**Kick-off: fieldbus interface board for the thermo chiller**

Customers who run our chiller beside chip-making tools want the tool to start and stop it, set its temperature and read its alarms over a CAN network to IEC 62026-3. We need an interface board with its own mounting panel, fitted at the factory and sold as a spare. Volume is 1,000 a year. The aim is €60 a unit, with tooling paid off in the first year.

**What it fits**
- The inside of the chiller wall, behind an opening 90 mm wide and 22 mm high, which it must cover. Two M3 screws sit 106 mm apart, with the opening centred between them.
- Free space behind the wall: 130 mm wide, 40 mm high, 90 mm deep, mating plugs excluded. The screw line is 17 mm below its top.
- Network cable from outside: M12 male port, A-coded, five pins, IEC 61076-2-101.
- Ribbon cable from inside: 2 x 5 port, IEC 60603-13. The plug must not shake loose, and must come off without pulling on the cable.

**What it must do**
- Run from the network's 11 to 25 V, averaging at most 3 W while sending, and stay on the network when the chiller is off.
- Isolate network from chiller for 500 V.
- Let a fitter set and read a two-digit address and the data rate from outside, without power or a computer.
- Show module and network status separately, outside.

**What it must stand**
- 100 N pushing either plug home.
- 40 N from a thumb pressing down on the ribbon port.
- 20 N of cable weight on the network plug, 50 mm out from the panel.
- Dry cabinet air, 0 to 50 °C, in a clean room: nothing may flake or shed.

Mass is limited to 150 g, because spares go out by air in our small padded pack.

Processes and suppliers are open.

---

**Which way the board lies**

The space is 130 x 40 x 90 mm, with one cable arriving through the wall and the other from behind. I allow 100 x 60 mm of board. Standing upright behind the opening it would be 60 mm high in a 40 mm space. Splitting it into an upright board for the controls and a flat one for the circuit would fit, but adds a second board and a cable between them, which the €60 aim does not favour. So there is one flat board, with right-angle parts along its front edge that reach the panel directly. The ribbon port goes on the back edge.

That also helps isolation. The network circuit starts at the front right and the chiller's lines at the back left, with optocouplers between them. I set 2 mm between the two sides' copper on any layer. Four layers leave room for routing round that gap.

The chiller's 5 V could feed the node through the ribbon, but then it would vanish from the network whenever the chiller is off. The network therefore feeds the whole node. A linear regulator is the cheap way to 5 V. I estimate 93 mA on average while sending: 25 V x 0.093 A = 2.3 W, inside 3 W, so a switching regulator is not needed. The price is heat: (25 − 5) x 0.093 = 1.9 W in one package. At an estimated 33 K/W it reaches about 110 °C in 50 °C air, which needs a test. A resettable fuse rated 30 V and 0.2 A guards the input.

**Settings a fitter can read without power**

A row of binary switches would hold the address, but the fitter would have to convert it. I use three bought ten-position rotary switches, turned by screwdriver through the panel. They stay where they are set and read as decimals. Tens and units sit 11 mm apart, with bodies 10.8 mm wide, and the data-rate switch is 15.3 mm from its neighbour, so the two groups look separate. Seen from outside, tens are left of units. A four-way option switch stays inside, near the ribbon edge.

Two red/green lamps on the same line, 6.1 mm above the board, show module and network status. The rotors end 0.7 mm below the panel's outer face. The lenses stand 0.1 mm proud of it.

**The network plug is a lever**

If the M12 receptacle were held only by solder, 20 N at 50 mm out would tip it over its support's front edge, 61 mm from the load. The rear legs are 9.7 mm behind that edge and could be pulled up with as much as 20 x 61 / 9.7 = 126 N, 63 N a leg. Solder should not carry that. I choose a receptacle whose 13.5 mm shoulder bears on the inside of the panel, with an M12 nut outside. Its neck has two flats 10.5 mm apart in an opening 10.65 mm across, so tightening torque goes into the panel too. I estimate that about 20 N still reaches a leg, which needs a test.

The front right board screw sits beside this receptacle. A barrel of 13.5 mm all along would overlap the screw head by 0.05 mm in plan. A waist of 11.2 mm leaves 1.1 mm, so the screw goes in from above.

The ribbon port is a bought latch header. Its two levers hook over the plug, and spreading them 30° pushes it out by 2.3 mm. I leave the header's own screw holes unused. A 100 N push at 4.4 mm above the board tries to tip it over its back edge, and the more heavily loaded row of five tails takes about 20 N each.

**One sheet, held by two ears**

The bracket is a floor under the board and a panel bent up from it. A moulded bracket needs a tool, and so does a blanked one. At 1,000 a year, every €1,000 of tooling adds €1 to each unit in the first year. Laser cutting and one bend need neither, and the same laser engraves the ten ticks round each switch opening, so there is no printed label.

The material is S235 mild steel, 1.2 mm thick. The panel is 115 x 30 mm. It is wider than the 100 mm floor because the chiller's screws lie outside the board. The resulting ears are 25 mm high and hold the whole unit to the wall.

- **Network plug pushed home, 100 N at x = 34.** The nearer screw takes 100 x 87 / 106 = 82 N, acting 3 mm from the ear's root. On a section of 25 x 1.2² / 6 = 6 mm³ that is 41 MPa. The panel beside the port sees a larger bending moment. The floor, bent from its lower edge, stiffens it there, but how far needs a test.
- **Thumb on the ribbon port, 40 N at the housing's front.** The lever to the panel is 70 mm, so 2,800 N mm. If the wall gives no support and the ears share it equally, each takes 1,400 N mm of twist: 3 x 1,400 / (25 x 1.2²) = 117 MPa in shear, equivalent to about 200 MPa in tension. Yield is 235 MPa. The header is off centre, so the nearer ear takes more: shared by distance from the screws, 2,800 x 76.5 / 106 = 2,020 N mm, or about 290 MPa. That is over yield, so without the wall's support a permanent set is to be expected.

Sheet of 1.5 mm would cut that stress by a third, but the bracket would grow from 78 to 97 g and take the unit from 135 to about 154 g, over the limit. The bracket is still drawn at 1.2 mm, and the thumb load stays open. Unless a sum that includes the wall's support brings the nearer ear below yield, and a loaded sample confirms it, the bracket must change before release to 2 mm aluminium, with new standoffs and a new bend.

The inside bend radius is 1.8 mm, one and a half thicknesses. The ears start 2 mm above the bend and run out in a 1.5 mm radius, so they stay out of it. At the back the floor is cut away between two 10 mm arms, saving 7.5 g. The two front standoff holes end 2.1 mm from the bend. That is close, and I want their roundness checked on the first parts.

After bending, the bracket is deburred and zinc plated, so that it has no loose burrs and does not rust.

**Standing the board up**

Leads end 1.4 mm below the board. Standoffs 3 mm high would leave only 1.6 mm to the steel. Mine are 6 mm and leave 4.6 mm. They are bought hexagon standoffs, pressed in by a knurl and swaged under the floor, so nobody has to hold a nut. M3 x 14 screws with spring washers fasten the board, and their ends stand 4.5 mm below the floor.

The FR4 board is 1.6 mm thick, drilled and routed by a board maker. Surface parts are reflowed on one side. The receptacle, header, rotary switches, lamps and fuse are then soldered through it.

**Assembly, nut before screws**

1. Press and swage the standoffs into the plated bracket.
2. Solder the board complete, with the panel-side parts held in a jig.
3. Lower the board behind the panel and slide it 15 mm forward, until port, rotors and lamps enter their openings.
4. Tighten the panel nut.
5. Fit washers and screws.

The order matters. The board's 3.7 mm holes let it shift 0.35 mm any way round a 3 mm screw, so it follows the receptacle as the nut pulls up. With the screws tight first, the soldered legs would take that misfit. The rotors have 0.8 mm a side in the panel and the lenses 0.6 mm, both more than the shift.

**Check against the brief**

- Wall screws: met, 3.4 mm holes 106 mm apart.
- Opening covered: met, with 2 mm of flat panel to spare below and 3 mm above.
- Space: met. Width is 115 mm. Height is 34.5 mm, with 14 mm above the screw line and 20.5 mm below. Depth is under 80 mm, even with the latches part-way open.
- Ports: met by bought parts to the two standards. Latch hold under vibration is to be tested.
- Mass: to be weighed. It is 135 g as drawn, which leaves 15 g for the solder and the regulator, optocouplers and other small circuit parts not drawn.
- 100 N on either plug: to be tested, at the panel round the network port and at the solder joints. The ear's root is low at 41 MPa.
- 40 N thumb: not shown, and missed at the nearer ear if the wall gives no support. The wall's share is to be worked out or the bracket changed, then a sample is to be tested. This is the weak spot. I expect the port to sink nearly 2 mm, and the bracket may keep a slight set.
- 20 N on the network plug: to be tested, at the soldered legs.
- Supply and power: 2.3 W estimated at 25 V; to be tested from 11 to 25 V.
- On the network with the chiller off: provided by the network feed; to be tested. Without network power the node is dark.
- Start, stop, temperature and alarms over CAN to IEC 62026-3: not shown. The circuit and its firmware have to be worked out, then tested against the standard.
- 500 V isolation: to be tested on every unit.
- Settings and status from outside: met, three dials and two lamps. The dials have no numerals, so the fitter counts ticks from the long one at zero.
- 0 to 50 °C: to be tested, with the regulator the part to watch.
- No shedding: to be tested on plated samples.
- €60: not costed. One board, bought connectors and no bracket tooling serve it.

design.py (build123d, millimetres) builds the pieces and their assembly, and ends with product, the parts list, where each made piece names the folder of its shop programs. Its other words: bodies: what moves as one, the first standing still; joins: how the copies of a body hold; joints: a tree, each at 0 in the pose drawn; holds_by: the pair that keeps a setting, or hand, or load; stops: copies that meet at the end of a range; order: each copy with the way it comes from, and how far; show: about six seconds of the product at work; stands: false if it is held, hung or bolted down; mounted: what a wall, door or bench holds; set: formed after fitting; part_of: the larger machine; yearly: how many are made in a year; spec: the ratings, loads, sizes and flows of such a product.

FILE: design.py
"""Fieldbus interface board of a thermo chiller, on its panel bracket."""
from build123d import *


# Board: y = 0 is its ribbon edge
BOARD_W, BOARD_D, BOARD_T = 100, 60, 1.6
NEAR_POSTS = [(-45, 5), (45, 5)]
FAR_POSTS = [(-43.5, 55), (43.5, 55)]
POSTS = NEAR_POSTS + FAR_POSTS
SCREW_HOLE = 3.7  # lets the board follow the network port as its nut is tightened
LEAD = 3  # leads, below the board's top

# Screws and standoffs
M3, M3_PITCH, M3_CLEAR, SCREW_L = 3, 0.5, 3.2, 14
WASHER_D, WASHER_T = 5.5, 0.7
POST_AF, POST_H, POST_CHAMFER = 5.5, 6, 0.2
SPIGOT_D, KNURL_D, KNURL_TEETH, SWAGE_D, SWAGE_T = 4.2, 4.5, 24, 5.2, 0.4

# Bracket
SHEET, BEND_R = 1.2, 1.8
PANEL_W, PANEL_H, PANEL_Y, CORNER = 115, 30, 61, 1
EAR_H, EAR_R = 25, 1.5  # the panel's ears run out in a radius above the bend
FIXING_D, FIXING_SPAN, FIXING_DOWN = 3.4, 106, 14
ARM = 10
FLOOR_Z = SCREW_L - WASHER_T - BOARD_T - POST_H - SHEET
BOARD_UP = SHEET + POST_H + BOARD_T
TOP_Z = FLOOR_Z + BOARD_UP

# Ribbon header, IEC 60603-13, 2 x 5
PITCH, PIN_SQUARE, PIN_L = 2.54, 0.64, 6
MOUTH_W, MOUTH_H, KEY_SLOT = 17.8, 6.5, 4.2
HEADER_X, HEADER_W, HEADER_H = -23.5, 32, 8.8
EAR_Y, MOUTH_Y, SEAT_Y, WELL_Y, TAIL_Y, HEADER_BACK = -8.5, -6.5, 2, 4.5, 6, 10
COLUMNS = [HEADER_X + k * PITCH for k in range(-2, 3)]
PIVOT_X, PIVOT_Y, PIVOT_D = 11, 0.3, 1.2
LATCH_T, LATCH_PLAY, LATCH_L = 3.8, 0.2, 17.3
HEEL, LATCH_SWING = 3, 30  # the heel lifts the socket by 2.3
PIP_Y, PIP_R, PIP_H = -7.5, 1, 0.2  # detent between latch and header
PIPS = [(0, PIP_Y, side * (LATCH_T / 2 + PIP_H - PIP_R)) for side in (-1, 1)]

# Coding switches and lamps, on one line of the panel
DIAL_H = 6.1
SWITCH_XS, SWITCH_Y = (-15.3, 0, 11), 54.5
SWITCH_W, SWITCH_D, SWITCH_H, SWITCH_SLOPE, SWITCH_FOOT = 10.8, 11, 11.7, 3.8, 0.6
TERMINALS = [(i * PITCH, j * PITCH) for j in (-1, 1) for i in (-1, 0, 1)]
ROTOR_D, ROTOR_IN, ROTOR_OUT, ROTOR_HOLE = 4.4, 3, 1.5, 6
DIAL_PLACES = [(x, BOARD_UP + DIAL_H) for x in SWITCH_XS]
TICKS, TICK_R, TICK_L, ZERO_L, TICK_W = 10, 3.6, 1.2, 3.5, 0.15
LAMP_XS, LAMP_Y, LAMP_TAIL_Y, LAMP_HOLE, LAMP_FLANGE = (-35.5, -28.8), 57, 54, 4.2, 3.8
SPACER_W, SPACER_D, SPACER_BACK = 4.6, 5, 1
WIRE, WIRE_IN = 0.5, 0.9

# Four-way option switch, half pitch
OPTION_X, OPTION_Y, OPTION_W, OPTION_D, OPTION_H = 5.9, 8, 6.5, 5.4, 2.6
SLIDER_XS = [(k - 1.5) * PITCH / 2 for k in range(4)]
SLIDER_W, SLIDER_L, SLIDER_H, SLIDER_TRAVEL = 0.8, 1, 0.6, 1

# Network port, IEC 61076-2-101 M12 male, A-coded; y from the support's outer face
PORT_X, PORT_Y, PORT_H = 34, 50, 7.8
BARREL_D, BARREL_L = 13.5, PANEL_Y - PORT_Y  # its shoulder bears on the panel
WAIST_D, SHOULDER_L = 11.2, 1.2  # the waist leaves room for the screw beside it
M12, M12_L, M12_BORE, M12_DEPTH, NECK_L = 12, 13, 8.3, 10, 0.8
PORT_AF, PORT_HOLE, PORT_HOLE_AF, NUT_AF, NUT_T = 10.5, 12.5, 10.65, 15, 2.5
SHELL_L = BARREL_L + M12_L
INSERT_Y = SHELL_L - M12_DEPTH
SLEEVE_D, SLEEVE_L, RIM_D, RIM_T, INSERT_D, POTTING_Y = 11, 2.6, 12.6, 1.6, 9.4, -0.5
RIB_D, RIB_Y, RIB_L, COLLAR_L = 7.8, 7, 2, 3
CONTACT_D, CONTACT_R, CONTACT_L, CONTACT_TAIL = 1, 2.5, 7, -6.8  # mating ends
CONTACTS = [(0, CONTACT_R), (CONTACT_R, 0), (0, -CONTACT_R), (-CONTACT_R, 0), (0, 0)]  # x, z of pins 1 to 5
SUPPORT_W, SUPPORT_D, SUPPORT_H, SUPPORT_T, SUPPORT_R = 16, 11, 14.8, 0.8, 0.7
LEG_W, LEG_YS = 2.2, (-3, -9.7)

# Resettable fuse and film capacitors
FUSE_X, FUSE_Y, FUSE_PITCH, FUSE_TWIST, FUSE_LEAN = 26.6, 28.5, 5.1, 21, 4
FUSE_W, FUSE_H, FUSE_T, FUSE_UP, FUSE_BARE, FUSE_SAG = 8, 12.1, 1.9, 2.5, 0.7, 0.3
FUSE_DIP = [  # ovals of the coat over a lead: height, place across and along the chip, half thickness, half width, turn
    (1.6, 0.9, 2.4, 0.5, 0.6, 25), (2.7, 0.6, 2.4, 0.8, 1.1, 25), (4, 0.5, 2.3, 0.9, 1.5, 20), (5.5, 0.5, 1.9, 0.9, 1.9, 10),
    (7, 0.5, 1.1, 0.8, 2.2, 5), (8.5, 0.5, -0.1, 0.7, 2.3, 0), (9.5, 0.5, -0.9, 0.6, 2, 0), (10.5, 0.4, -1.6, 0.4, 1.5, 0)]
FILM_W, FILM_D, FILM_H = 7.3, 6.3, 3.8
FILMS = [(36.5, 20.7 + k * 7.5) for k in range(3)]

# Lead holes in the board, in the order of the pins' numbers
HEADER_HOLES = [(x, TAIL_Y + row * PITCH) for x in COLUMNS[::-1] for row in (1, 0)]
SWITCH_HOLES = [[(x + i, SWITCH_Y + j) for i, j in TERMINALS] for x in SWITCH_XS]
LAMP_HOLES = [[(x + side * PITCH / 2, LAMP_TAIL_Y) for side in (-1, 1)] for x in LAMP_XS]
PORT_HOLES = [(PORT_X + x, PORT_Y + CONTACT_TAIL - z) for x, z in CONTACTS]
LEG_HOLES = [(PORT_X + side * (SUPPORT_W - SUPPORT_T) / 2, PORT_Y + y) for side in (-1, 1) for y in LEG_YS]
FUSE_HOLES = [(FUSE_X, FUSE_Y + side * FUSE_PITCH / 2) for side in (1, -1)]
WIRE_DRILL, HEADER_DRILL, PORT_DRILL = 0.8, 1.1, 1.25
LEG_SLOT_W, LEG_SLOT_L = SUPPORT_T + 0.3, LEG_W + 0.6  # plated

STANDING = (Align.CENTER, Align.CENTER, Align.MIN)
HANGING = (Align.CENTER, Align.CENTER, Align.MAX)
ABOVE = (Align.CENTER, Align.MIN)
BELOW = (Align.CENTER, Align.MAX)


def wall(y):
    """The upright plane at y; it extrudes toward the ribbon edge."""
    return Plane.XZ.offset(-y)


def make_bracket():
    bend = BEND_R + SHEET
    outside = wall(PANEL_Y + SHEET)
    with BuildPart() as bracket:
        with BuildSketch() as floor:
            Rectangle(BOARD_W, PANEL_Y - BEND_R, align=ABOVE)
            Rectangle(BOARD_W - 2 * ARM, ARM, align=ABOVE, mode=Mode.SUBTRACT)
            fillet(floor.vertices().group_by(Axis.Y)[1], SHEET)
            fillet(floor.vertices().group_by(Axis.Y)[0], SHEET / 2)
            with Locations(POSTS):
                Circle(SPIGOT_D / 2, mode=Mode.SUBTRACT)
        extrude(amount=SHEET)
        with BuildSketch(Plane.YZ):
            with Locations((PANEL_Y - BEND_R, bend)):
                Circle(bend)
                Circle(BEND_R, mode=Mode.SUBTRACT)
                Rectangle(bend, bend, align=(Align.MIN, Align.MAX), mode=Mode.INTERSECT)
        extrude(amount=BOARD_W / 2, both=True)
        with BuildSketch(outside) as panel:
            with Locations((0, PANEL_H)):
                Rectangle(PANEL_W, EAR_H, align=BELOW)
                chamfer(panel.vertices(), CORNER)
                Rectangle(BOARD_W, PANEL_H - bend, align=BELOW)
            fillet(panel.vertices().group_by(Axis.Y)[1].sort_by(Axis.X)[1:-1], EAR_R)
            with Locations((0, PANEL_H - FIXING_DOWN)), GridLocations(FIXING_SPAN, 0, 2, 1):
                Circle(FIXING_D / 2, mode=Mode.SUBTRACT)
            with Locations([(x, BOARD_UP + DIAL_H) for x in LAMP_XS]):
                Circle(LAMP_HOLE / 2, mode=Mode.SUBTRACT)
            with Locations(DIAL_PLACES):
                Circle(ROTOR_HOLE / 2, mode=Mode.SUBTRACT)
        extrude(amount=SHEET)
        with BuildSketch(outside), Locations((PORT_X, BOARD_UP + PORT_H)):  # two flats take the plug's torque
            Circle(PORT_HOLE / 2)
            Rectangle(PORT_HOLE_AF, PANEL_H, mode=Mode.INTERSECT)
        extrude(amount=SHEET, mode=Mode.SUBTRACT)
        with BuildSketch(outside), Locations(DIAL_PLACES):  # engraved ticks of the dials, a long one at zero
            for count, length in ((TICKS, TICK_L), (1, ZERO_L)):
                with PolarLocations(TICK_R + length / 2, count, 90):
                    Rectangle(length, TICK_W)
        extrude(amount=0.3, mode=Mode.SUBTRACT)
    return bracket.part


def make_standoff():
    """Its shoulder is at z = 0; the spigot's knurl cuts into the floor, and its lip is rolled over below."""
    with BuildPart() as standoff:
        with BuildSketch():
            RegularPolygon(POST_AF / 2, 6, major_radius=False)
        extrude(amount=POST_H)
        Hole(M3 / 2)
        chamfer(standoff.edges().filter_by(GeomType.CIRCLE).sort_by(Axis.Z)[-1], POST_CHAMFER)
        with BuildSketch():
            Circle(SPIGOT_D / 2)
            with PolarLocations(SPIGOT_D / 2, KNURL_TEETH):
                RegularPolygon((KNURL_D - SPIGOT_D) / 2, 3)
        extrude(amount=-SHEET)
        with Locations((0, 0, -SHEET)):
            Cylinder(SWAGE_D / 2, SWAGE_T, align=HANGING)
        Cylinder(M3_CLEAR / 2, SHEET + SWAGE_T, align=HANGING, mode=Mode.SUBTRACT)
    return standoff.part


def make_board():
    """Bare, with its screw and lead holes."""
    wire_holes = sum(SWITCH_HOLES + LAMP_HOLES, FUSE_HOLES)
    drills = {SCREW_HOLE: POSTS, WIRE_DRILL: wire_holes, HEADER_DRILL: HEADER_HOLES, PORT_DRILL: PORT_HOLES}
    with BuildPart() as board:
        with BuildSketch():
            Rectangle(BOARD_W, BOARD_D, align=ABOVE)
            for drill, holes in drills.items():
                with Locations(holes):
                    Circle(drill / 2, mode=Mode.SUBTRACT)
            with Locations(LEG_HOLES):
                SlotOverall(LEG_SLOT_L, LEG_SLOT_W, rotation=90, mode=Mode.SUBTRACT)
        extrude(amount=BOARD_T)
    return board.part


def make_support():
    with BuildPart() as support:
        with BuildSketch(Plane.XY.offset(-LEAD)) as channel:
            Rectangle(SUPPORT_W, SUPPORT_D, align=BELOW)
            with Locations((0, -SUPPORT_T)):
                Rectangle(SUPPORT_W - 2 * SUPPORT_T, SUPPORT_D, align=BELOW, mode=Mode.SUBTRACT)
            fillet(channel.vertices().group_by(Axis.Y)[1], SUPPORT_R)
            fillet(channel.vertices().group_by(Axis.Y)[-1], SUPPORT_R + SUPPORT_T)
        extrude(amount=LEAD + SUPPORT_H)
        with BuildSketch(Plane.YZ) as wing:
            Rectangle(SUPPORT_D, SUPPORT_H, align=(Align.MAX, Align.MIN))
            fillet(wing.vertices().group_by(Axis.X)[0].sort_by(Axis.Y)[-1], 1.5)
            with Locations([(y, 0) for y in LEG_YS]):
                Rectangle(LEG_W, LEAD, align=BELOW)
        extrude(amount=SUPPORT_W, both=True, mode=Mode.INTERSECT)
        with BuildSketch(wall(0)), Locations((0, PORT_H)):  # seat of the shell's sleeve
            Circle(SLEEVE_D / 2)
            Rectangle(PORT_AF, SUPPORT_H, mode=Mode.INTERSECT)
        extrude(amount=SUPPORT_T, mode=Mode.SUBTRACT)
    return support.part


def make_screw():
    """ISO 7045 M3."""
    with BuildPart() as screw:
        Cylinder(2.8, 2.4, align=STANDING)
        fillet(screw.edges().sort_by(Axis.Z)[-1], 1.3)
        with BuildSketch(screw.faces().sort_by(Axis.Z)[-1]):
            Rectangle(2.8, 0.7)
            Rectangle(0.7, 2.8)
        extrude(amount=-1.5, mode=Mode.SUBTRACT)
        Cylinder(M3 / 2, SCREW_L, align=HANGING)
        chamfer(screw.edges().sort_by(Axis.Z)[0], 0.35)
    return screw.part


def make_spring_washer():
    with BuildPart() as washer:
        with BuildSketch():
            Circle(WASHER_D / 2)
            Circle(M3_CLEAR / 2, mode=Mode.SUBTRACT)
            Rectangle(0.3, WASHER_D, align=ABOVE, mode=Mode.SUBTRACT)
        extrude(amount=WASHER_T)
    return washer.part


def make_header():
    middle = HEADER_H / 2
    with BuildPart() as header:
        with BuildSketch():
            Polygon((0, MOUTH_Y), (8.2, MOUTH_Y), (9.4, EAR_Y), (12.2, EAR_Y), (HEADER_W / 2, SEAT_Y),
                    (HEADER_W / 2, HEADER_BACK), (0, HEADER_BACK), align=None)
            with Locations((0, TAIL_Y + PITCH / 2)), GridLocations(PITCH, PITCH, len(COLUMNS), 2):
                Rectangle(PIN_SQUARE, PIN_SQUARE, mode=Mode.SUBTRACT)
            with Locations((PIVOT_X, PIVOT_Y)):
                Circle(PIVOT_D / 2, mode=Mode.SUBTRACT)
        extrude(amount=HEADER_H)
        with BuildSketch(Plane.XY.offset(2)), Locations((0, WELL_Y)):  # well, whose floor guides the tails
            Rectangle(13.4, 4.8, align=ABOVE)
        extrude(amount=HEADER_H, mode=Mode.SUBTRACT)
        with BuildSketch(wall(SEAT_Y)):  # mouth and key slot
            with Locations((0, middle)):
                Rectangle(MOUTH_W, MOUTH_H)
                Rectangle(KEY_SLOT, HEADER_H, align=ABOVE)
        extrude(amount=LATCH_L, mode=Mode.SUBTRACT)
        with BuildSketch(wall(PIVOT_Y + HEEL)):  # slot for the latch: its floor is both stops
            with Locations((PIVOT_X, middle)):
                Rectangle(HEADER_W - 2 * PIVOT_X, LATCH_T + LATCH_PLAY)
        extrude(amount=LATCH_L, mode=Mode.SUBTRACT)
        with Locations((PIVOT_X, PIVOT_Y, middle)), Locations(PIPS):  # dimples for the latch's pips
            Sphere(PIP_R, mode=Mode.SUBTRACT)
        with BuildSketch(wall(HEADER_BACK)):  # pocket over the foot
            with Locations((PIVOT_X, 2.5)):
                Rectangle(4.8, HEADER_H, align=ABOVE)
        extrude(amount=6, mode=Mode.SUBTRACT)
        with Locations(wall(0)), Locations((14.1, middle)):
            Hole(1.3)
        mirror(about=Plane.YZ)
        with BuildSketch(wall(WELL_Y)):
            with Locations((0, middle)), GridLocations(PITCH, PITCH, len(COLUMNS), 2):
                Rectangle(PIN_SQUARE, PIN_SQUARE)
        extrude(amount=WELL_Y - SEAT_Y, mode=Mode.SUBTRACT)
    return header.part


def make_latch():
    """About its pivot, x outward: heel, stop spur, ribbed thumb pad, lead-in, hook and two detent pips."""
    seat, inner, tip, hook = SEAT_Y - PIVOT_Y, MOUTH_W / 2 - PIVOT_X, -4.2, -13
    with BuildPart() as latch:
        with BuildSketch():
            Polygon((inner, seat), (inner, hook), (tip, hook), (tip, hook - 1), (-2.8, -LATCH_L), (2, -LATCH_L),
                    (3.1, -16), (1.6, -10), (1.6, -2), (3.4, 1.5), (-1, HEEL), (tip, HEEL), (tip, seat), align=None)
            Circle(PIVOT_D / 2, mode=Mode.SUBTRACT)
            with Locations((-0.4, -LATCH_L)), GridLocations(0.6, 0, 7, 1):
                Circle(0.18, mode=Mode.SUBTRACT)
        extrude(amount=LATCH_T / 2, both=True)
        with Locations(PIPS):
            Sphere(PIP_R)
    return latch.part


def make_pin(d, length):
    with BuildPart() as pin:
        Cylinder(d / 2, length, align=STANDING)
    return pin.part


def make_bent_pin(d, height, reach, square=False):
    """Rises through the board at the origin, then runs along y to a chamfered tip."""
    with BuildPart() as pin:
        with BuildLine(Plane.YZ):
            FilletPolyline((0, -LEAD), (0, height), (reach, height), radius=1.2 * d)
        with BuildSketch(Plane.XY.offset(-LEAD)):
            if square:
                Rectangle(d, d)
            else:
                Circle(d / 2)
        sweep()
        chamfer(pin.faces().sort_by_distance((0, 2 * reach, height)).filter_by(Axis.Y)[0].edges(), d / 4)
    return pin.part


def make_header_pin(row):
    height = HEADER_H / 2 + (row - 0.5) * PITCH
    return make_bent_pin(PIN_SQUARE, height, SEAT_Y - PIN_L - TAIL_Y - row * PITCH, square=True)


def make_switch():
    with BuildPart() as switch:
        Box(SWITCH_W, SWITCH_D, SWITCH_H, align=STANDING)
        chamfer(switch.edges().group_by(Axis.Z)[-1].sort_by(Axis.Y)[0], SWITCH_SLOPE)
        fillet(switch.edges().filter_by_position(Axis.Z, SWITCH_FOOT, SWITCH_H + 1), 0.2)
        Box(SWITCH_W - 1, SWITCH_D, SWITCH_FOOT, align=STANDING, mode=Mode.SUBTRACT)
        with BuildSketch(wall(SWITCH_D / 2)):
            with Locations((0, DIAL_H)):
                Circle(ROTOR_D / 2)
        extrude(amount=ROTOR_IN, mode=Mode.SUBTRACT)
    return switch.part


def make_rotor():
    with BuildPart() as rotor:
        with BuildSketch(wall(ROTOR_OUT)):
            Circle(ROTOR_D / 2)
        extrude(amount=ROTOR_OUT + ROTOR_IN)
        with BuildSketch(wall(ROTOR_OUT)):  # arrow slot for a screwdriver
            Rectangle(0.7, 3)
            with Locations((0, 1)):
                RegularPolygon(1, 3, rotation=90)
        extrude(amount=1, mode=Mode.SUBTRACT)
    return rotor.part


def make_option_switch():
    with BuildPart() as switch:
        Box(OPTION_W, OPTION_D, OPTION_H, align=STANDING)
        chamfer(switch.edges().group_by(Axis.Z)[-1], 0.15)
        with Locations([(x, 0, OPTION_H) for x in SLIDER_XS]):
            Box(SLIDER_W, SLIDER_L + SLIDER_TRAVEL, SLIDER_H, align=HANGING, mode=Mode.SUBTRACT)
    return switch.part


def make_slider():
    with BuildPart() as slider:
        Box(SLIDER_W, SLIDER_L, SLIDER_H, align=HANGING)
    return slider.part


def make_gull_wing():
    with BuildPart() as lead:
        with BuildSketch(Plane.YZ), Locations((OPTION_D / 2, 0)):
            Polygon((0, 1.2), (0.4, 1.2), (0.6, 0), (1.5, 0), (1.5, 0.2), (0.8, 0.2), (0.6, 1.4), (0, 1.4), align=None)
        extrude(amount=0.2, both=True)
    return lead.part


def make_lamp():
    """T-1 lens, from the back of its flange toward the panel."""
    with BuildPart() as lamp:
        with BuildSketch(wall(0)):
            Circle(1.5)
        extrude(amount=-5.3)
        fillet(lamp.edges().sort_by(Axis.Y)[-1], 1.4)
        with BuildSketch(wall(0)):
            Circle(LAMP_FLANGE / 2)
        extrude(amount=-1)
        with BuildSketch(wall(0)), GridLocations(PITCH, 0, 2, 1):
            Circle(WIRE / 2)
        extrude(amount=-WIRE_IN, mode=Mode.SUBTRACT)
    return lamp.part


def make_lamp_spacer():
    """Stands on the board round the leads; the lamp's flange rests on it."""
    with BuildPart() as spacer:
        with BuildSketch():
            with Locations((0, -SPACER_BACK)):
                Rectangle(SPACER_W, SPACER_D, align=ABOVE)
            with GridLocations(PITCH, 0, 2, 1):
                Circle(WIRE / 2, mode=Mode.SUBTRACT)
        extrude(amount=DIAL_H - LAMP_FLANGE / 2)
    return spacer.part


def insert_section(back):
    """Half the insert, from its face to y = back; a rib of the shell takes the plug's push."""
    neck, collar = RIB_D / 2, INSERT_D / 2
    with BuildSketch(mode=Mode.PRIVATE) as section:
        Polygon((0, back), (collar, back), (collar, RIB_Y - RIB_L), (neck, RIB_Y - RIB_L), (neck, RIB_Y), (collar, RIB_Y),
                (collar, RIB_Y + COLLAR_L), (neck, RIB_Y + COLLAR_L), (neck, INSERT_Y), (0, INSERT_Y), align=None)
    return section.sketch


def make_port_shell():
    with BuildPart() as shell:
        with BuildSketch(wall(SHELL_L)):
            Circle(M12 / 2)
        extrude(amount=M12_L)
        chamfer(shell.edges().sort_by(Axis.Y)[-1], 0.6)
        with BuildSketch(wall(BARREL_L)):
            Circle(SLEEVE_D / 2)
        extrude(amount=BARREL_L + SUPPORT_T)
        Box(PORT_AF, 2 * SHELL_L, BARREL_D, mode=Mode.INTERSECT)  # two flats key it in panel and support
        with BuildSketch(wall(BARREL_L)):
            Circle(WAIST_D / 2)
        extrude(amount=BARREL_L)
        with BuildSketch(wall(BARREL_L), wall(SHOULDER_L)):
            Circle(BARREL_D / 2)
        extrude(amount=SHOULDER_L)
        with BuildSketch(wall(-SUPPORT_T)):  # rim, staked over the support
            Circle(RIM_D / 2)
        extrude(amount=RIM_T)
        fillet(shell.edges().sort_by(Axis.Y)[0], 0.3)
        with BuildSketch(wall(-SUPPORT_T - RIM_T)), PolarLocations(SLEEVE_D / 2 - 0.5, 24):  # its scalloped edge
            Circle(0.85)
        extrude(amount=-0.6, mode=Mode.SUBTRACT)
        with BuildSketch(wall(-SUPPORT_T)):
            Circle(SLEEVE_D / 2)
        extrude(amount=SLEEVE_L - SUPPORT_T)
        with BuildSketch(wall(SHELL_L)):  # bore with the A key between pins 1 and 2
            Circle(M12_BORE / 2)
            with PolarLocations(M12_BORE / 2, 1, 45):
                SlotOverall(2.2, 1.4, mode=Mode.SUBTRACT)
        extrude(amount=M12_DEPTH, mode=Mode.SUBTRACT)
        revolve(insert_section(-SLEEVE_L), Axis.Y, mode=Mode.SUBTRACT)
    return shell.part


def make_panel_nut():
    """Thin M12 x 1 nut on the outside of the panel."""
    with BuildPart() as nut:
        with BuildSketch(wall(NUT_T)):
            RegularPolygon(NUT_AF / 2, 6, major_radius=False)
            Circle(M12 / 2, mode=Mode.SUBTRACT)
        extrude(amount=NUT_T)
    return nut.part


def make_port_insert():
    """Moulded and potted into the shell, which seals it."""
    with BuildPart() as insert:
        revolve(insert_section(POTTING_Y), Axis.Y)
        with BuildSketch(wall(INSERT_Y)), Locations(CONTACTS):
            Circle(CONTACT_D / 2)
        extrude(amount=INSERT_Y - POTTING_Y, mode=Mode.SUBTRACT)
    return insert.part


def make_contact(z):
    return make_bent_pin(CONTACT_D, PORT_H + z, INSERT_Y + CONTACT_L - CONTACT_TAIL + z)


def make_fuse():
    """A dipped chip with a lead up each face, which sets it askew to its two holes; the coat runs down the leads."""
    askew = Rot(Y=FUSE_LEAN) * Rot(Z=FUSE_TWIST)
    half, top = FUSE_W / 2, FUSE_UP + FUSE_H
    with BuildPart() as fuse:
        with BuildSketch(Plane(askew * Plane.YZ.location)) as chip:
            with BuildLine():
                sides = Polyline((-half, top), (-half, FUSE_UP), (half, FUSE_UP), (half, top))
                SagittaArc(sides @ 1, sides @ 0, FUSE_SAG)
            make_face()
            fillet(chip.vertices(), 1.5)
        extrude(amount=FUSE_T / 2, both=True)
        fillet(fuse.faces().sort_by(SortBy.AREA)[-2:].edges(), 0.85)
        for side in (-1, 1):
            with BuildSketch(Plane.XY.offset(FUSE_BARE)), Locations((0, side * FUSE_PITCH / 2)):
                Ellipse(0.4, 0.45, rotation=45)
            for z, across, along, thick, wide, turn in FUSE_DIP:
                with BuildSketch(Plane(askew).offset(z)), Locations((side * across, side * along)):
                    Ellipse(thick, wide, rotation=turn)
            loft()
    return fuse.part


def make_film_capacitor():
    with BuildPart() as capacitor:
        with Locations((0, 0, FILM_H / 2)):
            Box(FILM_W, FILM_D - 0.2, FILM_H - 0.1)
            with GridLocations(FILM_W - 0.4, 0, 2, 1):  # sprayed metal ends
                Box(0.4, FILM_D, FILM_H)
    return capacitor.part


def on_board(x, y, up=0):
    return Location((x, y, TOP_Z + up))


PIVOTS = [(HEADER_X + side * PIVOT_X, PIVOT_Y) for side in (-1, 1)]
ROTOR_Y = SWITCH_Y + SWITCH_D / 2

if __name__ == "__main__":
    standoff, screw, washer, latch = make_standoff(), make_screw(), make_spring_washer(), make_latch()
    switch, rotor, lamp, film = make_switch(), make_rotor(), make_lamp(), make_film_capacitor()
    lower_pin, upper_pin, middle_contact = make_header_pin(0), make_header_pin(1), make_contact(0)
    pivot, terminal = make_pin(PIVOT_D, HEADER_H), make_pin(WIRE, LEAD + SWITCH_FOOT)
    lamp_lead, spacer = make_bent_pin(WIRE, DIAL_H, LAMP_Y + WIRE_IN - LAMP_TAIL_Y), make_lamp_spacer()
    slider, gull_wing, fuse_lead = make_slider(), make_gull_wing(), make_pin(WIRE, LEAD + FUSE_BARE)
    assembly = Compound(children=[
        Location((0, 0, FLOOR_Z)) * make_bracket(),  # Bracket-1
        *[Location((x, y, FLOOR_Z + SHEET)) * standoff for x, y in POSTS],  # Standoff
        on_board(0, 0, -BOARD_T) * make_board(),  # Board-1
        *[on_board(*at) * washer for at in POSTS],  # Spring washer
        *[on_board(*at, WASHER_T) * screw for at in POSTS],  # Screw
        on_board(HEADER_X, 0) * make_header(),  # Header-1
        *[on_board(*at) * upper_pin for at in HEADER_HOLES[0::2]],  # Upper header pin
        *[on_board(*at) * lower_pin for at in HEADER_HOLES[1::2]],  # Lower header pin
        *[on_board(*at) * pivot for at in PIVOTS],  # Latch pivot
        on_board(*PIVOTS[0], HEADER_H / 2) * Rot(0, 180, 0) * latch,  # Latch-1
        on_board(*PIVOTS[1], HEADER_H / 2) * latch,  # Latch-2
        *[on_board(x, SWITCH_Y) * switch for x in SWITCH_XS],  # Coding switch
        *[on_board(x, ROTOR_Y, DIAL_H) * rotor for x in SWITCH_XS],  # Switch rotor
        *[on_board(*at, -LEAD) * terminal for holes in SWITCH_HOLES for at in holes],  # Switch terminal
        on_board(OPTION_X, OPTION_Y) * make_option_switch(),  # Option switch-1
        *[on_board(OPTION_X + x, OPTION_Y - SLIDER_TRAVEL / 2, OPTION_H) * slider for x in SLIDER_XS],  # Option slider
        *[on_board(OPTION_X + x, OPTION_Y) * Rot(Z=a) * gull_wing for a in (0, 180) for x in SLIDER_XS],  # Option lead
        *[on_board(x, LAMP_Y, DIAL_H) * lamp for x in LAMP_XS],  # LED
        *[on_board(*at) * lamp_lead for holes in LAMP_HOLES for at in holes],  # LED lead
        *[on_board(x, LAMP_TAIL_Y) * spacer for x in LAMP_XS],  # LED spacer
        on_board(PORT_X, PORT_Y) * make_support(),  # Connector support-1
        on_board(PORT_X, PORT_Y, PORT_H) * make_port_shell(),  # Connector shell-1
        on_board(PORT_X, PANEL_Y + SHEET, PORT_H) * make_panel_nut(),  # Panel nut-1
        on_board(PORT_X, PORT_Y, PORT_H) * make_port_insert(),  # Connector insert-1
        on_board(*PORT_HOLES[0]) * make_contact(CONTACT_R),  # Top contact-1
        *[on_board(*PORT_HOLES[k]) * middle_contact for k in (1, 3, 4)],  # Middle contact
        on_board(*PORT_HOLES[2]) * make_contact(-CONTACT_R),  # Bottom contact-1
        on_board(FUSE_X, FUSE_Y) * make_fuse(),  # Resettable fuse-1
        *[on_board(*at, -LEAD) * fuse_lead for at in FUSE_HOLES],  # Fuse lead
        *[on_board(*at) * film for at in FILMS],  # Film capacitor
    ])


def copies(name, count):
    return [f"{name}-{k + 1}" for k in range(count)]


def thread(male, d, pitch, y0, y1):
    return {"male": male, "d": d, "pitch": pitch, "from": [0, y0, 0], "to": [0, y1, 0]}


HEADER = "right-angle latch header 2 x 5, 2.54 pitch, IEC 60603-13, 1 A"
SWITCH = "right-angle rotary coding switch, BCD, 10 detents, 24 V 0.1 A"
OPTION = "4-way half-pitch DIP switch with detents, 24 V 25 mA"
LAMP = "two-lead red/green LED on a right-angle spacer, clear 3 mm lens, 2 V 20 mA"
PORT = "right-angle M12 x 1 board receptacle with support, male, A-coded, 5 pins, potted, 60 V 4 A"
FUSE = "radial PTC resettable fuse 30 V 0.2 A"
HEADER_PINS = copies("Upper header pin", 5) + copies("Lower header pin", 5)
PORT_PINS = ["Top contact-1", *copies("Middle contact", 3), "Bottom contact-1"]
SOLDERED = [*HEADER_PINS, *PORT_PINS, *copies("Switch terminal", 18), *copies("LED lead", 4),
            *copies("Option lead", 8), *copies("Fuse lead", 2), *copies("Film capacitor", 3), "Connector support-1"]
LATCHES = dict(zip(("left latch", "right latch"), copies("Latch", 2)))
DIALS = dict(zip(("data rate", "address units", "address tens"), copies("Switch rotor", 3)))
SLIDERS = {f"option {k}": copy for k, copy in enumerate(copies("Option slider", 4), 1)}
FROM_ABOVE = {"from": [0, 0, 1], "travel": 30}

product = {
    "name": "Thermo chiller fieldbus interface board",
    "yearly": 1000,
    "part_of": "thermo chiller",
    "stands": False,
    "mounted": ["Bracket-1"],  # by two M3 screws of the chiller
    "pieces": {
        "Bracket": {"folder": "bracket", "material": "mild steel S235", "finish": "#8b8a82 zinc steel"},
        "Standoff": {"bought": "hexagon swage standoff with knurled shank, M3 through, 6 high, yellow zinc",
                     "material": "steel", "finish": "#a8946a zinc steel", "set": True,
                     "threads": [{"male": False, "d": M3, "pitch": M3_PITCH, "from": [0, 0, POST_H], "to": [0, 0, 0]}]},
        "Board": {"folder": "board", "material": "FR4", "finish": "dark green plastic"},  # solder mask
        "Screw": {"bought": f"ISO7045 M3x{SCREW_L}", "finish": "nickel"},
        "Spring washer": {"bought": "split spring washer M3, 5.5 x 0.7", "material": "spring steel", "finish": "nickel"},
        "Header": {"bought": HEADER, "material": "PBT-GF30 V0", "finish": "black plastic"},
        "Latch": {"bought": HEADER, "material": "PBT-GF30 V0", "finish": "black plastic"},
        "Latch pivot": {"bought": HEADER, "material": "stainless steel 304", "finish": "stainless steel"},
        **{name: {"bought": HEADER, "material": "brass C260", "finish": "gold"}
           for name in ("Upper header pin", "Lower header pin")},
        "Coding switch": {"bought": SWITCH, "material": "PA6 V0", "finish": "#f5cd0a plastic"},
        "Switch rotor": {"bought": SWITCH, "material": "acetal (POM)", "finish": "white plastic"},
        "Switch terminal": {"bought": SWITCH, "material": "phosphor bronze", "finish": "tin"},
        "Option switch": {"bought": OPTION, "material": "PPS-GF40", "finish": "black plastic"},
        "Option slider": {"bought": OPTION, "material": "PA6 V0", "finish": "white plastic"},
        "Option lead": {"bought": OPTION, "material": "phosphor bronze", "finish": "tin"},
        "LED": {"bought": LAMP, "material": "cast epoxy", "finish": "clear"},
        "LED lead": {"bought": LAMP, "material": "copper", "finish": "tin"},
        "LED spacer": {"bought": LAMP, "material": "PA6 V0", "finish": "black plastic"},
        "Connector support": {"bought": PORT, "material": "nickel silver", "finish": "nickel silver"},
        "Connector shell": {"bought": PORT, "material": "brass C360", "finish": "nickel",
                            "threads": [thread(True, M12, 1, BARREL_L + NECK_L, SHELL_L)]},
        "Panel nut": {"bought": f"connector panel nut M12 x 1, {NUT_AF} across flats", "material": "brass C360",
                      "finish": "nickel", "threads": [thread(False, M12, 1, 0, NUT_T)]},
        "Connector insert": {"bought": PORT, "material": "PA6-GF30 V0", "finish": "#a07828 plastic"},
        **{name: {"bought": PORT, "material": "brass C260", "finish": "gold"}
           for name in ("Top contact", "Middle contact", "Bottom contact")},
        "Resettable fuse": {"bought": FUSE, "material": "cast epoxy", "finish": "#dca818 plastic"},
        "Fuse lead": {"bought": FUSE, "material": "copper", "finish": "tin"},
        "Film capacitor": {"bought": "stacked film chip capacitor 10 nF 630 V, size 2825", "material": "PET",
                           "finish": "#8e8d90 plastic"},
    },
    "bodies": {"frame": ["Bracket-1"], **{name: [copy] for name, copy in (LATCHES | DIALS | SLIDERS).items()}},
    "joins": [*[[post, "Bracket-1", "stake"] for post in copies("Standoff", 4)],
              *[[copy, "Board-1", "solder"] for copy in SOLDERED],
              *[[f"LED-{k // 2 + 1}", lead, "glue"] for k, lead in enumerate(copies("LED lead", 4))]],
    "joints": [
        # shut, each latch's pips click into dimples in the header's cheeks
        *[{"name": name, "type": "hinge", "on": "frame", "moves": name, "at": [*at, TOP_Z + HEADER_H / 2],
           "axis": [0, 0, side], "range": [0, LATCH_SWING], "holds_by": ["Header-1", LATCHES[name]]}
          for name, at, side in zip(LATCHES, PIVOTS, (-1, 1))],
        *[{"name": name, "type": "hinge", "on": "frame", "moves": name, "at": [x, ROTOR_Y, TOP_Z + DIAL_H],
           "axis": [0, -1, 0], "holds_by": [housing, DIALS[name]]}
          for name, x, housing in zip(DIALS, SWITCH_XS, copies("Coding switch", 3))],
        *[{"name": name, "type": "slide", "on": "frame", "moves": name, "at": [OPTION_X + x, OPTION_Y, TOP_Z + OPTION_H],
           "axis": [0, 1, 0], "range": [0, SLIDER_TRAVEL], "holds_by": ["Option switch-1", SLIDERS[name]]}
          for name, x in zip(SLIDERS, SLIDER_XS)],
    ],
    "stops": [{"joint": name, "at": end, "between": [copy, "Header-1"]}
              for name, copy in LATCHES.items() for end in (0, LATCH_SWING)],
    "order": [
        {"put": ["Bracket-1"]},
        {"put": copies("Standoff", 4), **FROM_ABOVE},
        {"group": "board", "steps": [
            {"put": ["Board-1"]},
            {"put": copies("Film capacitor", 3), **FROM_ABOVE},
            {"put": ["Option switch-1", *SLIDERS.values(), *copies("Option lead", 8)], **FROM_ABOVE},
            {"put": ["Connector support-1", "Connector shell-1", "Connector insert-1", *PORT_PINS], **FROM_ABOVE},
            {"put": ["Header-1", *HEADER_PINS, *copies("Latch pivot", 2), *LATCHES.values()], **FROM_ABOVE},
            *[{"put": [f"Coding switch-{k}", f"Switch rotor-{k}", *copies("Switch terminal", 6 * k)[-6:]], **FROM_ABOVE}
              for k in (1, 2, 3)],
            {"put": [*copies("LED", 2), *copies("LED lead", 4), *copies("LED spacer", 2)], **FROM_ABOVE},
            {"put": ["Resettable fuse-1", *copies("Fuse lead", 2)], **FROM_ABOVE}]},
        {"put": ["@board"], "path": [[0, -15, 0], [0, 0, 30]]},
        {"put": ["Panel nut-1"], "from": [0, 1, 0], "travel": 15},  # before the screws, so that no solder is strained
        {"put": copies("Spring washer", 4), **FROM_ABOVE},
        {"put": copies("Screw", 4), **FROM_ABOVE},
    ],
    "show": [
        {"move": {name: LATCH_SWING for name in LATCHES}, "seconds": 1.2},
        {"move": {name: 0 for name in LATCHES}, "seconds": 1},
        {"move": {"option 1": SLIDER_TRAVEL, "data rate": 72, "address tens": 144, "address units": 252}, "seconds": 2},
        {"light": True, "seconds": 1.8},
    ],
    "spec": {
        "volts": 24, "watts": 2.2, "grams": 135, "range_c": [0, 50], "ambient": 50,
        "size": [PANEL_W, None, FLOOR_Z + PANEL_H],
        "mates": [["Connector shell-1", "M12x1"], ["Header-1", "IDC 2x5"], ["Bracket-1", f"holes {FIXING_SPAN}"]],
        # each plug pushed home by hand, a thumb on the header, and the network cable pulled aside at its plug
        "loads": [{"on": "Header-1", "newtons": 100, "way": [0, 1, 0]},
                  {"on": "Connector shell-1", "newtons": 100, "way": [0, -1, 0]},
                  {"on": "Connector insert-1", "newtons": 100, "way": [0, -1, 0]},
                  {"on": "Header-1", "newtons": 40, "way": [0, 0, -1]},
                  {"on": "Connector shell-1", "newtons": 20, "way": [0, 0, -1], "at": [PORT_X, PANEL_Y + 50, TOP_Z + PORT_H]}],
    },
}
